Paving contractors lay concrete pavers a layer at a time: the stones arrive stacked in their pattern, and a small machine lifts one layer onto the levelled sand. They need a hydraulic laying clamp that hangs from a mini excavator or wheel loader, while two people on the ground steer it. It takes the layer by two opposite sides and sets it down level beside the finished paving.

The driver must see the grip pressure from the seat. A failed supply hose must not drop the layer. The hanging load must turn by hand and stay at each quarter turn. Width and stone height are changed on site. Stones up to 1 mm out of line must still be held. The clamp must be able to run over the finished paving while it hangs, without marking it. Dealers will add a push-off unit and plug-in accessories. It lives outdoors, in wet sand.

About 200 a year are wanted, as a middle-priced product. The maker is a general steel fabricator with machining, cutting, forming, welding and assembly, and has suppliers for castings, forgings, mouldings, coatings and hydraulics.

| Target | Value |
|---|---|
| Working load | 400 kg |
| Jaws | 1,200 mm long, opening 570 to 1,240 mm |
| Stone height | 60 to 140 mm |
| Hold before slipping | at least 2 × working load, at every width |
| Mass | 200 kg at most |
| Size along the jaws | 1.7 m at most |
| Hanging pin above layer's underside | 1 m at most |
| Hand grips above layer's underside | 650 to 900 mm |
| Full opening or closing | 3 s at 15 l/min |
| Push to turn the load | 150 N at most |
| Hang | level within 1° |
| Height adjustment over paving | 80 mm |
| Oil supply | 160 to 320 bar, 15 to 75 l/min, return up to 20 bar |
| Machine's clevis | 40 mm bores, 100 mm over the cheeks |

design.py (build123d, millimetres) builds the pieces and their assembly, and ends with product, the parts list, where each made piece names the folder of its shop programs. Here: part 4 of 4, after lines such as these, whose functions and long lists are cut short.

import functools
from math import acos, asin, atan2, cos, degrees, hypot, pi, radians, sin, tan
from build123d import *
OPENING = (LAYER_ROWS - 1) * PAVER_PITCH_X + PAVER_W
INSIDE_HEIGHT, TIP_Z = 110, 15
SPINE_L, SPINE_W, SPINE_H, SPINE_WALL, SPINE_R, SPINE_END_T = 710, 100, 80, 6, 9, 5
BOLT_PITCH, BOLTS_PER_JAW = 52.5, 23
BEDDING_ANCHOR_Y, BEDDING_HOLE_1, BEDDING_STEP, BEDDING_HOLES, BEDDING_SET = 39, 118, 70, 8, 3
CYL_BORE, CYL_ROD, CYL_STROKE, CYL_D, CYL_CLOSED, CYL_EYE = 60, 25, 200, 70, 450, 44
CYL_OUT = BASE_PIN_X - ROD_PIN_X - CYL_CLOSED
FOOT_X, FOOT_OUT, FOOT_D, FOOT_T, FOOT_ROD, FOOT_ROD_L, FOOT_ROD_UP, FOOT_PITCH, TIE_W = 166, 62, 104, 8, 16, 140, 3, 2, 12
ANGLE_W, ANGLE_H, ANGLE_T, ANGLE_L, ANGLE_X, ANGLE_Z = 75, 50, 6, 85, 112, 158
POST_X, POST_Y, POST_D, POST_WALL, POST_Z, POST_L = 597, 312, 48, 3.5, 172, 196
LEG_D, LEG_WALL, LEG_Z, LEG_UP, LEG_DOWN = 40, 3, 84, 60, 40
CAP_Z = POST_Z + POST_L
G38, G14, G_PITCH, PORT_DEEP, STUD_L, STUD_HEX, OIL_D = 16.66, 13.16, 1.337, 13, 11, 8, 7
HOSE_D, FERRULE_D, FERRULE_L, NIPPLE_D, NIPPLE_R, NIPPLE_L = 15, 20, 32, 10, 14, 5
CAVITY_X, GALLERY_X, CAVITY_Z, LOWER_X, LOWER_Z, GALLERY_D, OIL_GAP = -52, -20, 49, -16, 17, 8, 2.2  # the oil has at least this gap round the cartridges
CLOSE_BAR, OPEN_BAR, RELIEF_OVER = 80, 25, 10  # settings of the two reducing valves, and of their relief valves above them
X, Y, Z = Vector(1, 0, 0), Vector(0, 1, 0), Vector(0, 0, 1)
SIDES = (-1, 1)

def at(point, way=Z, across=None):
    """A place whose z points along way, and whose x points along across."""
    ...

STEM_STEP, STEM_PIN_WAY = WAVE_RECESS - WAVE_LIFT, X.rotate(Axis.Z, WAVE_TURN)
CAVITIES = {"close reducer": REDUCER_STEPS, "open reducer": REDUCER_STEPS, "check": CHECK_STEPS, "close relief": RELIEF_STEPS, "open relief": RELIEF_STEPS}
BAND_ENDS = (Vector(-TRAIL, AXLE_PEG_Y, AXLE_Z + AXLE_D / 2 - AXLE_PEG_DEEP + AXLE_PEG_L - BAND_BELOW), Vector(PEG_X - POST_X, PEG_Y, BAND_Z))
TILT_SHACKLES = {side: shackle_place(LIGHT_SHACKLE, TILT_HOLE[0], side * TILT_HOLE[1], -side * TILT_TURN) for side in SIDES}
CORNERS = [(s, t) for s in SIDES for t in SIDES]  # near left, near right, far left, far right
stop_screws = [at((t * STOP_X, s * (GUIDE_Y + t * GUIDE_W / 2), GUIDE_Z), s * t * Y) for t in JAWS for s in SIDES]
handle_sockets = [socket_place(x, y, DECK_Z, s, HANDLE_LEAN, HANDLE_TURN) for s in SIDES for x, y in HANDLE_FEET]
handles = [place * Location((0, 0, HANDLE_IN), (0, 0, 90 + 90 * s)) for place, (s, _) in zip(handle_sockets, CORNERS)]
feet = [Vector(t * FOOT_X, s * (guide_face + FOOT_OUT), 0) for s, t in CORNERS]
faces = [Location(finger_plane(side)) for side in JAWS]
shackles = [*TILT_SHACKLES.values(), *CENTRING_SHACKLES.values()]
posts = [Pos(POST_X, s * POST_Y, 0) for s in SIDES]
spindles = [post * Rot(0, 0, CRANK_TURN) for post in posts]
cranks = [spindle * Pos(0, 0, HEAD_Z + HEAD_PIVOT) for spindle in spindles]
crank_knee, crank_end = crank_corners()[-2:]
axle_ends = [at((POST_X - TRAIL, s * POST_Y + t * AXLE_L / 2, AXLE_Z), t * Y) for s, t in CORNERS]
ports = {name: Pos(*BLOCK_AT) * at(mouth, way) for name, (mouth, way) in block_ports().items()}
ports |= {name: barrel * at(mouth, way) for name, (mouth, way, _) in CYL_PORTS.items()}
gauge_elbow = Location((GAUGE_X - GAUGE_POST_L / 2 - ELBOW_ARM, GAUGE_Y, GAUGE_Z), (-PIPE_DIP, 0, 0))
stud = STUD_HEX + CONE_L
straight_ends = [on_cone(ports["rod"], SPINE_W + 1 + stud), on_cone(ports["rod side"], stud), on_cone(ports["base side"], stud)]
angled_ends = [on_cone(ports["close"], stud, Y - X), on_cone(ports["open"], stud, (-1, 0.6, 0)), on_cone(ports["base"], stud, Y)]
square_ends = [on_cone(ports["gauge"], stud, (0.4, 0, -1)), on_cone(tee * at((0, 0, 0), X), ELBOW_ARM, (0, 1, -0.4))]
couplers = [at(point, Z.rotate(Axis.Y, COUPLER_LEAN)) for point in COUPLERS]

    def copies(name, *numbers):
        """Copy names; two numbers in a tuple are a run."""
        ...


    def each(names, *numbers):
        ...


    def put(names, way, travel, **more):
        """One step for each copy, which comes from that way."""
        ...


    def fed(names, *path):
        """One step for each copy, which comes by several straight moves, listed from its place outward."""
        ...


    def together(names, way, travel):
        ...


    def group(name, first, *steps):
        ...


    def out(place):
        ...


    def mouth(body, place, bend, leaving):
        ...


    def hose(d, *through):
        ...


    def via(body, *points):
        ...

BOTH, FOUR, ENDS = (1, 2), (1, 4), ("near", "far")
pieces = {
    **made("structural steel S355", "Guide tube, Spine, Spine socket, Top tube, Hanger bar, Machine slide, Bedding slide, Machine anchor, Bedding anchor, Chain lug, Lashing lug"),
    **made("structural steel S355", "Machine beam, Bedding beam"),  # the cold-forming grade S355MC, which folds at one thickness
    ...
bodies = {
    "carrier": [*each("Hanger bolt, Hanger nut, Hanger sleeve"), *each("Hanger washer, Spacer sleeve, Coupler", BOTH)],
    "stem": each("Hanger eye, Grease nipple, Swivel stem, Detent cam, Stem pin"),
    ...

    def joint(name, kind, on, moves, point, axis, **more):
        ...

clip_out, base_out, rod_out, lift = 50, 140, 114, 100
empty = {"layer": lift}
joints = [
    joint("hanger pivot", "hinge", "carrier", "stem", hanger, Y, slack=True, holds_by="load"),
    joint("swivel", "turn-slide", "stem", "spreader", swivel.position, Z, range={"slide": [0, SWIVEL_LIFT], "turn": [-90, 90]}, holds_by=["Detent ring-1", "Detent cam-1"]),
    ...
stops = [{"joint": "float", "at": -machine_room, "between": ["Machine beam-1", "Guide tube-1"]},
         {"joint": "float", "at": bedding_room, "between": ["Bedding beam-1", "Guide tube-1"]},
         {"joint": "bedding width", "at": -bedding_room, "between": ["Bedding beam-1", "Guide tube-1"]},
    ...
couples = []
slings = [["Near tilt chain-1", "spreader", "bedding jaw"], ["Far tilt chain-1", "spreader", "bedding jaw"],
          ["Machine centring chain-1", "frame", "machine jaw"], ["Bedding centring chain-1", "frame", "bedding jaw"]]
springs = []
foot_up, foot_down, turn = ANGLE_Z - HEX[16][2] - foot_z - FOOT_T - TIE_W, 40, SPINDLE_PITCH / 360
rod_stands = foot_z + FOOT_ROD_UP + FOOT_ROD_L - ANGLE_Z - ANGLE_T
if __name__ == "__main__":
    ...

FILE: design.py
    for k, end in enumerate(ENDS, 1):
        post, pair = posts[k - 1].position, (2 * k - 1, 2 * k)
        bodies |= {f"{end} feet": [*each("Foot disc, Foot rod", pair), f"Tie bar-{k}"],
                   f"{end} spindle": [*each("Spindle, Spindle washer, Bearing runner, Crank head, Crank bolt, Crank nut", k), *copies("Spring pin", k, k + 2)],
                   f"{end} crank": each("Crank, Crank sleeve", k),
                   f"{end} leg": [*each("Leg, Leg nut, Nut pin, Leg sole, Axle, Axle nut, Axle peg", k), *each("Wheel washer, Wheel bolt", pair)]}
        joints += [
            # Each rod is held by its wing nut and foot nut, which clamp the bracket between them
            joint(f"{end} feet", "slide", "frame", f"{end} feet", feet[2 * k - 1] + Z * ANGLE_Z, Z, range=[-foot_down, foot_up], holds_by=[f"Wing nut-{k + 1}", f"Foot rod-{k + 1}"],
                  after=empty | {name: value / turn for n in pair for name, value in ((f"wing nut {n}", foot_down), (f"foot nut {n}", -foot_up))}),
            joint(f"{end} crank fold", "hinge", f"{end} spindle", f"{end} crank", cranks[k - 1].position, Plane(cranks[k - 1]).y_dir, range=[0, 180], holds_by="hand"),
            joint(f"{end} crank", "hinge", "machine jaw", f"{end} spindle", post + Z * CAP_Z, Z, range=[-LEG_UP / turn, LEG_DOWN / turn], after={f"{end} crank fold": 180}),
            joint(f"{end} wheel height", "slide", "machine jaw", f"{end} leg", post + Z * POST_Z, Z, range=[-LEG_DOWN, LEG_UP]),
        ]
        couples.append({"follows": f"{end} wheel height", "drive": f"{end} crank", "ratio": -turn, "between": [f"Leg nut-{k}", f"Spindle-{k}"]})
        stops += [{"joint": f"{end} crank fold", "at": angle, "between": [f"Crank-{k}", f"Crank head-{k}"]} for angle in (0, 180)]
        stops += [{"joint": f"{end} wheel height", "at": LEG_UP, "between": [f"Leg nut-{k}", f"Spindle washer-{k}"]},
                  {"joint": f"{end} wheel height", "at": -LEG_DOWN, "between": [f"Leg nut-{k}", f"Spring pin-{k + 2}"]},
                  *[{"joint": f"{end} feet", "at": z, "between": [f"{nut}-{k + 1}", f"Right foot bracket-{k}"]} for nut, z in (("Foot nut", foot_up), ("Wing nut", -foot_down))]]
        springs.append({"copy": f"Rubber loop-{k}", "from": [f"{end} leg", list(post + BAND_ENDS[0])], "to": ["machine jaw", list(post + BAND_ENDS[1])]})
        for n in pair:
            bodies |= {f"wheel {n}": [f"Wheel-{n}"], f"wing nut {n}": [f"Wing nut-{n}"], f"foot nut {n}": [f"Foot nut-{n}"]}
            joints += [joint(f"wheel {n}", "hinge", f"{end} leg", f"wheel {n}", axle_ends[n - 1].position, Y),
                       joint(f"wing nut {n}", "screw", f"{end} feet", f"wing nut {n}", feet[n - 1] + Z * ANGLE_Z, Z, pitch=FOOT_PITCH, range=[0, rod_stands / turn], comes_out=True),
                       joint(f"foot nut {n}", "screw", f"{end} feet", f"foot nut {n}", feet[n - 1] + Z * ANGLE_Z, Z, pitch=FOOT_PITCH, range=[-foot_up / turn, 0])]

    # All welds are MAG fillets, made in jigs before plating.
    # Each jaw's slides are tacked to it while they lie in their own frame's guides, against 1.5 mm strips, so the side play is the same whatever tubes and frame measure.
    welds = [("Hanger bar-1", "Spine-1"), ("Accessory tab-1", "Guide tube-2"), ("Gauge post-1", "Guide tube-1"), ("Gauge guard-1", "Guide tube-1"),
             ("Right foot bracket-1", "Guide tube-1"), ("Right foot bracket-2", "Guide tube-2"), ("Left foot bracket-1", "Guide tube-1"), ("Left foot bracket-2", "Guide tube-2"),
             ("Keyhole plate-1", "Machine beam-1"), ("Gusset-1", "Machine beam-1"), ("Gusset-1", "Keyhole plate-1"), ("Jaw rib-1", "Machine beam-1"), ("Hanger eye-1", "Swivel stem-1"),
             ("Jaw brace-1", "Bedding beam-1"), ("Cylinder cradle-1", "Spine-1")]
    for k in BOTH:
        welds += [(f"{name}-{k}", "Spine-1") for name in ("Guide tube", "Spine end", "Top tube", "Chain lock", "Lock stay", "Chain hook")]
        welds += [(f"{name}-{k}", "Machine beam-1") for name in ("Machine slide", "Machine anchor", "Jaw socket", "Push-off plate", "Push-off shelf")]
        welds += [(f"{name}-{k}", "Bedding beam-1") for name in ("Bedding slide", "Bedding anchor")]
        welds += [(packer, other) for packer in copies("Slide packer", k, k + 2) for other in (f"Bedding slide-{k}", "Bedding beam-1")]
        welds += [(f"Slide packer-{k + 4}", f"Machine slide-{k}"), (f"Slide packer-{k + 4}", "Machine beam-1"), (f"Machine slide-{k}", "Jaw rib-1"), (f"Machine anchor-{k}", "Jaw rib-1")]
        welds += [(f"{a}-{k}", f"{b}-{k}") for a, b in [("Spine socket", "Spine end"), ("Lashing lug", "Spine socket"), ("Push-off socket", "Push-off plate"), ("Post arm", "Post bracket"), ("Post tube", "Post arm"),
                                                        ("Post cap", "Post tube"), ("Leg", "Leg sole"), ("Axle", "Leg sole"), ("Crank sleeve", "Crank"), ("Lock stay", "Chain lock"), ("Push-off shelf", "Push-off plate")]]
        welds += [(f"Upright-{k}", "Hanger bar-1"), (f"Spreader plate-{k}", "Swivel boss-1"), (f"Tilt claw-{k}", "Spreader plate-2"), (f"Chain lug-{2 * k}", f"Top tube-{k}"), (f"Chain lug-{2 * k - 1}", "Hanger bar-1")]
        welds += [(f"Spreader filler-{k}", plate) for plate in copies("Spreader plate", BOTH)]
        for n in (2 * k - 1, 2 * k):
            welds += [(f"Chain lug-{n}", "Spine-1"), (f"Chain lug-{n}", f"Lug spacer-{k}"), (f"Handle socket-{n}", f"Guide tube-{k}"), (f"Foot rod-{n}", f"Foot disc-{n}"), (f"Tie bar-{k}", f"Foot disc-{n}")]
    joins = [[a, b, "weld"] for a, b in welds]
    joins += [[f"Grip-{n}", f"Handle-{n}", "press"] for n in range(1, 5)] + [[f"Linch bow-{n}", f"Handle socket-{n}", "clamp"] for n in range(1, 5)]
    for n in range(1, 5):  # the lower pads and their shims lie by their pegs, under the slides
        guide = f"Guide tube-{(n + 1) // 2}"
        joins += [[f"Pad peg-{n}", guide, "press"], [f"Pad shim-{n}", guide, "rests"], [f"Lower pad-{n}", f"Pad shim-{n}", "rests"]]
    joins += [["Stem pin-1", name, "press"] for name in each("Detent cam, Swivel stem")]
    joins += [["Gauge pipe-1", fitting, "crimp"] for fitting in ("Gauge elbow-1", "Gauge tee-1")]  # cutting rings, drawn on by union nuts
    joins += [[name, "Gauge case-1", "press"] for name in each("Gauge dial, Gauge pointer, Gauge window")]
    for k in BOTH:
        pinned = [(f"Nut pin-{k}", "Leg"), (f"Nut pin-{k}", "Leg nut"), (f"Spring pin-{k}", "Crank head"), (f"Spring pin-{k}", "Spindle"), (f"Spring pin-{k + 2}", "Spindle")]
        joins += [*[[pin, f"{name}-{k}", "press"] for pin, name in pinned], ["Damping spring-1", f"Main chain-{k}", "linked"]]

    def fingers_on(k):
        face, bolts = out(faces[k]), (k * BOLTS_PER_JAW + 1, (k + 1) * BOLTS_PER_JAW)
        return [*together([*copies("Finger", (10 * k + 1, 10 * k + 10)), f"Middle finger-{k + 1}"], -face, 10), *together(copies("Finger bolt", bolts), -face, 32),
                *together(copies("Disc spring pack", bolts), face, 25), *together(copies("Finger nut", bolts), face, 20)]

    def wheel_post(k):
        turned_x, turned_y = Plane(spindles[k - 1]).x_dir, Plane(spindles[k - 1]).y_dir
        return [
            *group(f"crank {k}", f"Crank-{k}", put(f"Crank sleeve-{k}", out(cranks[k - 1] * at(crank_end, crank_end - crank_knee, Y)), 50)),
            *group(f"screw {k}", f"Spindle-{k}", put(f"Leg nut-{k}", -Z, 80), put(f"Spring pin-{k + 2}", turned_x, 25), put(f"Spindle washer-{k}", Z, 65),
                   together(each("Bearing runner, Bearing seat", k), Z, 65)),
            *group(f"leg {k}", f"Leg sole-{k}", put(each("Leg, Axle", k), Z, 30), put(f"@screw {k}", Z, 80), put(f"Nut pin-{k}", Y, 10), put(each("Axle nut, Axle peg", k), Z, 25),
                   *[put(each("Wheel, Wheel washer, Wheel bolt", n), t * Y, 50) for n, t in ((2 * k - 1, -1), (2 * k, 1))]),
            *group(f"post {k}", f"Post bracket-{k}", put(each("Post arm, Post tube", k), X, 40), put(f"Post cap-{k}", Z, 12), put(f"Peg nut-{k}", Z, 10), put(f"Arm peg-{k}", Z, 25), put(f"Peg nut-{k + 2}", -Z, 12),
                   put(f"@leg {k}", -Z, 260), put(f"Crank head-{k}", Z, 35), put(f"Spring pin-{k}", turned_x, 30), put(f"@crank {k}", Z, 25),
                   put(f"Crank bolt-{k}", -turned_y, 32), put(f"Crank nut-{k}", turned_y, 12), [{"put": [f"Rubber loop-{k}"], "in_place": "threaded"}])]

    def post_on(k):
        return [*put(f"@post {k}", X, 40), *put(copies("Bracket bolt", 2 * k - 1, 2 * k), X, 32), *fed(copies("Bracket nut", 2 * k - 1, 2 * k), -X * 70, -Z * 200)]

    def screwed(name, place, travel=15):
        return put(name, out(place), travel)

    def shackle_on(n):
        kind, k = ("Shackle", n) if n <= len(TILT_SHACKLES) else ("Heavy shackle", n - len(TILT_SHACKLES))
        return [*put(f"{kind} bow-{k}", Plane(shackles[n - 1]).x_dir, 40), *put(f"{kind} pin-{k}", Z, 41)]

    order = [
        {"put": ["Spine-1"]}, *put(copies("Guide tube", BOTH), -Z, 20), *put("Hanger bar-1", Z, 20), *put([*copies("Chain lug", 1, 3), *copies("Lug spacer", BOTH)], Z, 80), *put(copies("Upright", BOTH), Z, 20),
        *[step for k, s in zip(BOTH, SIDES) for step in [
            *group(f"top tube {k}", f"Top tube-{k}", put(f"Chain lug-{2 * k}", -s * Y, 10)), *put(f"@top tube {k}", Z, 30), *put(f"Spine end-{k}", s * Y, 10), *put(f"Spine socket-{k}", s * Y, 110), *put(f"Lashing lug-{k}", Z, 10),
            *put(each("Right foot bracket, Left foot bracket", k), s * Y, 10), *put(copies("Handle socket", 2 * k - 1, 2 * k), Z, 10), *put(f"Lock stay-{k}", -Z, 10), *put(f"Chain lock-{k}", -s * X, 10), *put(f"Chain hook-{k}", -Z, 10)]],
        *put("Accessory tab-1", -Y, 10), *put("Cylinder cradle-1", -Z, 10), *put(each("Gauge post, Gauge guard"), Z, 20),
        *[step for n, (s, t) in enumerate(CORNERS, 1) for step in [
            *put(each("Pad shim, Lower pad", n), t * X, 255), *put(f"Pad peg-{n}", -Z, 16),
            *put(f"Upper pad-{n}", t * X, 255), *fed([f"Pad bolt-{n}"], -Z * 37, t * X * 40), *put(each("Pad washer, Pad nut", n), Z, 24)]],
        *put(copies("Upright bolt", BOTH), X, 28), *put(copies("Upright nut", BOTH), -X, 20),
        *group("valve", "Valve block-1",
               *[screwed(copy, ports[name], 62) for copy, name in zip(each("Closing reducer, Opening reducer, Check valve, Closing relief, Opening relief"), CAVITIES)],
               *[screwed(copy, ports[name]) for copy, name in zip([*copies("Screw plug", BOTH), *copies("Adapter", 4, 5, 1), "Gauge adapter-1"],
                                                                  ("lower plug", "relief plug", "close", "open", "base", "gauge"))]),
        *put("@valve", -X, 20), *put(copies("Block screw", BOTH), -X, 82), *put("Bulkhead adapter-1", X, 115),
        *put("Gauge seal-1", X, 60), {"put": each("Gauge case, Gauge dial, Gauge pointer, Gauge window"), "from": [1, 0, 0], "travel": 75}, *fed(["Gauge elbow-1"], -X * (STUD_L + 0.2), Z * 100),
        *put("Gauge pipe-1", Plane(gauge_elbow).y_dir, 20), *put("Gauge tee-1", X, 20),
        *wheel_post(1), *wheel_post(2),
        *group("machine jaw", "Machine beam-1", put("Jaw rib-1", -X, 20), put([*copies("Slide packer", 5, 6), *each("Machine anchor, Machine slide", BOTH)], -X, 80), put(each("Jaw socket, Push-off plate", BOTH), Z, 60), put(each("Keyhole plate, Gusset"), Z, 30),
               put(each("Push-off shelf, Push-off socket", BOTH), -X, 15), fingers_on(0), shackle_on(4), post_on(1), post_on(2)),
        *group("bedding jaw", "Bedding beam-1", put([*copies("Slide packer", FOUR), *each("Bedding anchor, Bedding slide", BOTH)], X, 100), put("Jaw brace-1", -X - Z, 15), fingers_on(1), *map(shackle_on, (1, 2, 3))),
        *group("cylinder", "Cylinder barrel-1, Cylinder rod-1", screwed("Adapter-2", ports["rod side"]), screwed("Adapter-3", ports["base side"])),
        *put("@bedding jaw", -X, 500), *put("@cylinder", X, 500), *put("@machine jaw", X, 560), *[step for n, place in enumerate(stop_screws, 1) for step in screwed(f"Stop screw-{n}", place, 18)],
        *fed(["Base pin-1"], -Y * base_out, -X * 110, Z * 250), *fed(["Rod pin-1"], -Y * rod_out, -X * 40, Z * 250), *fed(copies("R-clip", BOTH), -X * 70, Z * 250),
        *fed(copies("Straight hose end", BOTH), X * 70, Z * 100), *fed(["Straight hose end-3"], -X * 10, Z * 100), *put(copies("Angled hose end", BOTH), Z, 10),
        *fed(["Angled hose end-3"], -X * 25, Z * 100), *screwed("Pressure sensor-1", ports["sensor"]), *fed(["Square hose end-1"], -Y * 10, -Z * 200), *fed(["Square hose end-2"], X * 10, Z * 100),
        *[step for k in BOTH for step in [
            *group(f"feet {k}", f"Foot disc-{2 * k - 1}", put(f"Foot rod-{2 * k - 1}", Z, 10), put(f"Tie bar-{k}", Z, 10), put(f"Foot disc-{2 * k}", -Z, 10), put(f"Foot rod-{2 * k}", Z, 20), put(copies("Foot nut", 2 * k - 1, 2 * k), Z, 82)),
            *put(f"@feet {k}", -Z, 70), *put(copies("Wing nut", 2 * k - 1, 2 * k), Z, 62)]],
        *[step for n, place in enumerate(handles, 1) for step in [*screwed(f"Handle-{n}", place, 50), *put(f"Grip-{n}", Plane(place).x_dir, 135), *together(each("Linch pin, Linch bow", n), -Plane(handle_sockets[n - 1]).x_dir, 50)]],
        *group("stem", "Swivel stem-1", put("Hanger eye-1", Z, 15), put("Grease nipple-1", X, 8)),
        *group("spreader", "Swivel boss-1", put("Spreader plate-1", X, 20), put(copies("Spreader filler", BOTH), -X, 30), put("Spreader plate-2", -X, 20), put(copies("Tilt claw", BOTH), -X, 10), put("Grease nipple-2", Y, 8),
               put("@stem", Z, 120), put(each("Detent ring, Detent cam"), -Z, 40), put("Stem pin-1", STEM_PIN_WAY, 75)),
        *group("chains", "Damping spring-1", [{"put": [name], "in_place": "threaded"} for name in copies("Main chain", BOTH)]), *put("@chains", Z, 40),
        *[step for k, s in zip(BOTH, SIDES) for step in [*put(f"Lug bolt-{k}", s * Y, 47), *put([f"Lug washer-{k}", f"Lug nut-{k}"], -s * Y, 27)]],
        *put("@spreader", Z, 40), *put(copies("Spreader bolt", BOTH), X, 52), *put(each("Spreader washer, Spreader nut", BOTH), -X, 30),
        *[{"put": [name], "in_place": "threaded"} for name in each("Near tilt chain, Far tilt chain, Bedding centring chain, Machine centring chain")],
        *put("Hanger sleeve-1", Y, 80), *put(each("Spacer sleeve, Hanger washer", 1), -Y, 30), *put(each("Spacer sleeve, Hanger washer", 2), Y, 30), *put("Hanger bolt-1", Y, 142), *put("Hanger nut-1", -Y, 32),
        *put(copies("Coupler", BOTH), Z, 20), *put("Paver layer-1", -Z, 80),
    ]

    # The only supply is the carrier's double-acting circuit, 160 to 320 bar at 15 to 75 l/min; its valve starts and stops the grip.
    # Close line: coupler with flow regulator, reducer (80 bar, 18.7 kN), check valve, rod side, sensor and gauge. The check valve is the drive's brake.
    # Open line: coupler with flow regulator, the check valve's pilot, reducer (25 bar, 7 kN, which the centring chains bear), base side.
    # Each side has a relief valve 10 bar above its reducer, which spills into the other line if a reducer creeps or trapped oil warms.
    # The flow regulators hold the inflow to 15 l/min, whatever the carrier delivers, and let the oil return freely.
    # Supply hoses: EN 857 2SC, DN8, 350 bar, least bend radius 85. The three on board: SAE 100R17, DN8, 210 bar, least bend radius 55.
    # The two hoses to the cylinder have loops for the whole float at every width, out to the stop screws.
    # The base hose's loop lies behind the spine and passes over the centring chain
    supply = [[(-146, -71, 430), (-128, -65, 508), (-50, -66, 589), (47, -63, 652), (178, -50, 703), (360, -25, 784), (498, -20, 880), (622, -20, 1004), (707, -20, 1113)],
              [(-146, -2, 417), (-130, 8, 481), (-64, 3, 537), (21, -19, 595), (159, -6, 665), (340, 15, 756), (481, 20, 840), (610, 20, 943), (739, 20, 1089)]]
    cables = [
        *[hose(HOSE_D, mouth("frame", end, 45, True), *via("frame", *way[:3]), *via("carrier", *way[3:]), ["carrier", list(plug.position), list(out(plug))]) for end, way, plug in zip(angled_ends, supply, couplers)],
        hose(HOSE_D, mouth("frame", straight_ends[0], 0, True), *via("frame", (180, -105, 273)),
             *via("barrel", (251, -96, 277), (295, -71, 281), (314, -26, 283), (297, 23, 281), (251, 49, 277), (195, 44, 267), (139, 45, 242)), mouth("barrel", straight_ends[1], 0, False)),
        hose(HOSE_D, mouth("frame", angled_ends[2], 45, True),
             *via("frame", (-211, -8, 238), (-214, 45, 241), (-209, 98, 262), (-216, 159, 270), (-191, 204, 272), (-148, 218, 275), (-101, 195, 280), (-84, 142, 281),
                  (-95, 87, 261), (-82, 42, 240), (-46, 14, 233), (12, 3, 232)),
             *via("barrel", (75, 6, 232), (129, 27, 231)), mouth("barrel", straight_ends[2], 0, False)),
        hose(HOSE_D, mouth("frame", square_ends[0], 90, True), *via("frame", (-26, -178, 195), (18, -169, 181), (80, -139, 200), (132, -97, 215), (179, -94, 225), (215, -119, 238)),
             mouth("frame", square_ends[1], 90, False)),
    ]

    def rolled(angle):
        return {f"wheel {n}": angle for n in range(1, 5)}

    def both_ends(name, value):
        return {f"{end} {name}": value for end in ENDS}

    show = [{"move": move, "seconds": seconds} for seconds, move in [
        (0.9, {"swivel.turn": -90, "hanger pivot": 4, "tilt": 3}),
        (0.7, {"swivel.turn": 0, "hanger pivot": 0, "tilt": 0, **rolled(270)}),
        (0.4, {"grip": 34, "float": 16, "tilt": 2}),
        (0.3, {"layer": lift}),
        (0.9, {"grip": CYL_STROKE - CYL_OUT, "tilt": 11, "rod clip": clip_out, **both_ends("crank fold", 180), **{f"wing nut {n}": 20 / turn for n in range(1, 5)}}),
        (0.5, {"rod pin": rod_out, **both_ends("crank", -10 / turn), **both_ends("feet", -20)}),
        (0.5, {"bedding width": -BEDDING_STEP, "tilt": 3, **both_ends("crank", -20 / turn)}),
        (0.3, {"rod pin": 0, **both_ends("crank fold", 0)}),
        (0.2, {"rod clip": 0}),
        (1.9, {"grip": -CYL_OUT, "float": -20, "tilt": 0}),
    ]]

    grip_force = round(CLOSE_BAR / 10 * pi / 4 * (CYL_BORE ** 2 - CYL_ROD ** 2), -2)
    product = {
        "name": "Hydraulic paver laying clamp, 400 kg, 1,200 mm jaws",
        "yearly": 200,
        "pieces": pieces, "bodies": bodies, "joins": joins, "joints": joints, "stops": stops, "couples": couples, "slings": slings, "springs": springs,
        "followers": [{"joint": "swivel.slide", "between": ["Detent ring-1", "Detent cam-1"], "toward": -1}],
        "bends": [["R-clip-1", "Base pin-1"], ["R-clip-2", "Rod pin-1"]], "cables": cables, "order": order,
        "drives": [{"joint": "grip", "by": ["Cylinder barrel-1", "Cylinder rod-1"], "rated": grip_force, "peak": grip_force, "speed": 107, "brake": True}],
        "tools": [{"on": "Middle finger-2", "at": [-OPENING / 2, 0, TIP_Z], "payload_kg": 400}],
        "carries": [{"on": [*copies("Finger", (1, 20)), *copies("Middle finger", BOTH)], "newtons": 3924}],
        "show": show,
        "stands": False, "mounted": ["Hanger bolt-1", "Coupler-1", "Coupler-2"], "part_of": "mini excavator or wheel loader",
        "spec": {"grams": 169000,
                 "work": [{"drive": "grip", "by": "fluid", "out": "grip", "travel": CYL_STROKE, "newtons": 15700, "rated": grip_force},
                          *[{"drive": f"{end} crank", "by": "hand", "out": f"{end} wheel height", "travel": LEG_UP + LEG_DOWN, "newtons": 2800} for end in ENDS]],
                 "loads": [{"joint": "grip", "newtons": grip_force}, {"in": "Valve block-1", "bar": 320}, {"in": "Gauge pipe-1", "bar": 110},
                           {"on": "Axle-1", "newtons": 2800, "way": [0, 0, 1]}],
                 "flows": [{"of": "hydraulic oil", "bar": 320, "in": list((ports["close"] * Pos(0, 0, stud - 3)).position), "out": list((ports["rod"] * Pos(0, 0, SPINE_W + stud - 3)).position), "bore": OIL_GAP},
                           {"of": "hydraulic oil", "bar": 320, "in": list((ports["open"] * Pos(0, 0, stud - 3)).position), "out": list((ports["base"] * Pos(0, 0, stud - 3)).position), "bore": OIL_GAP}]},
    }
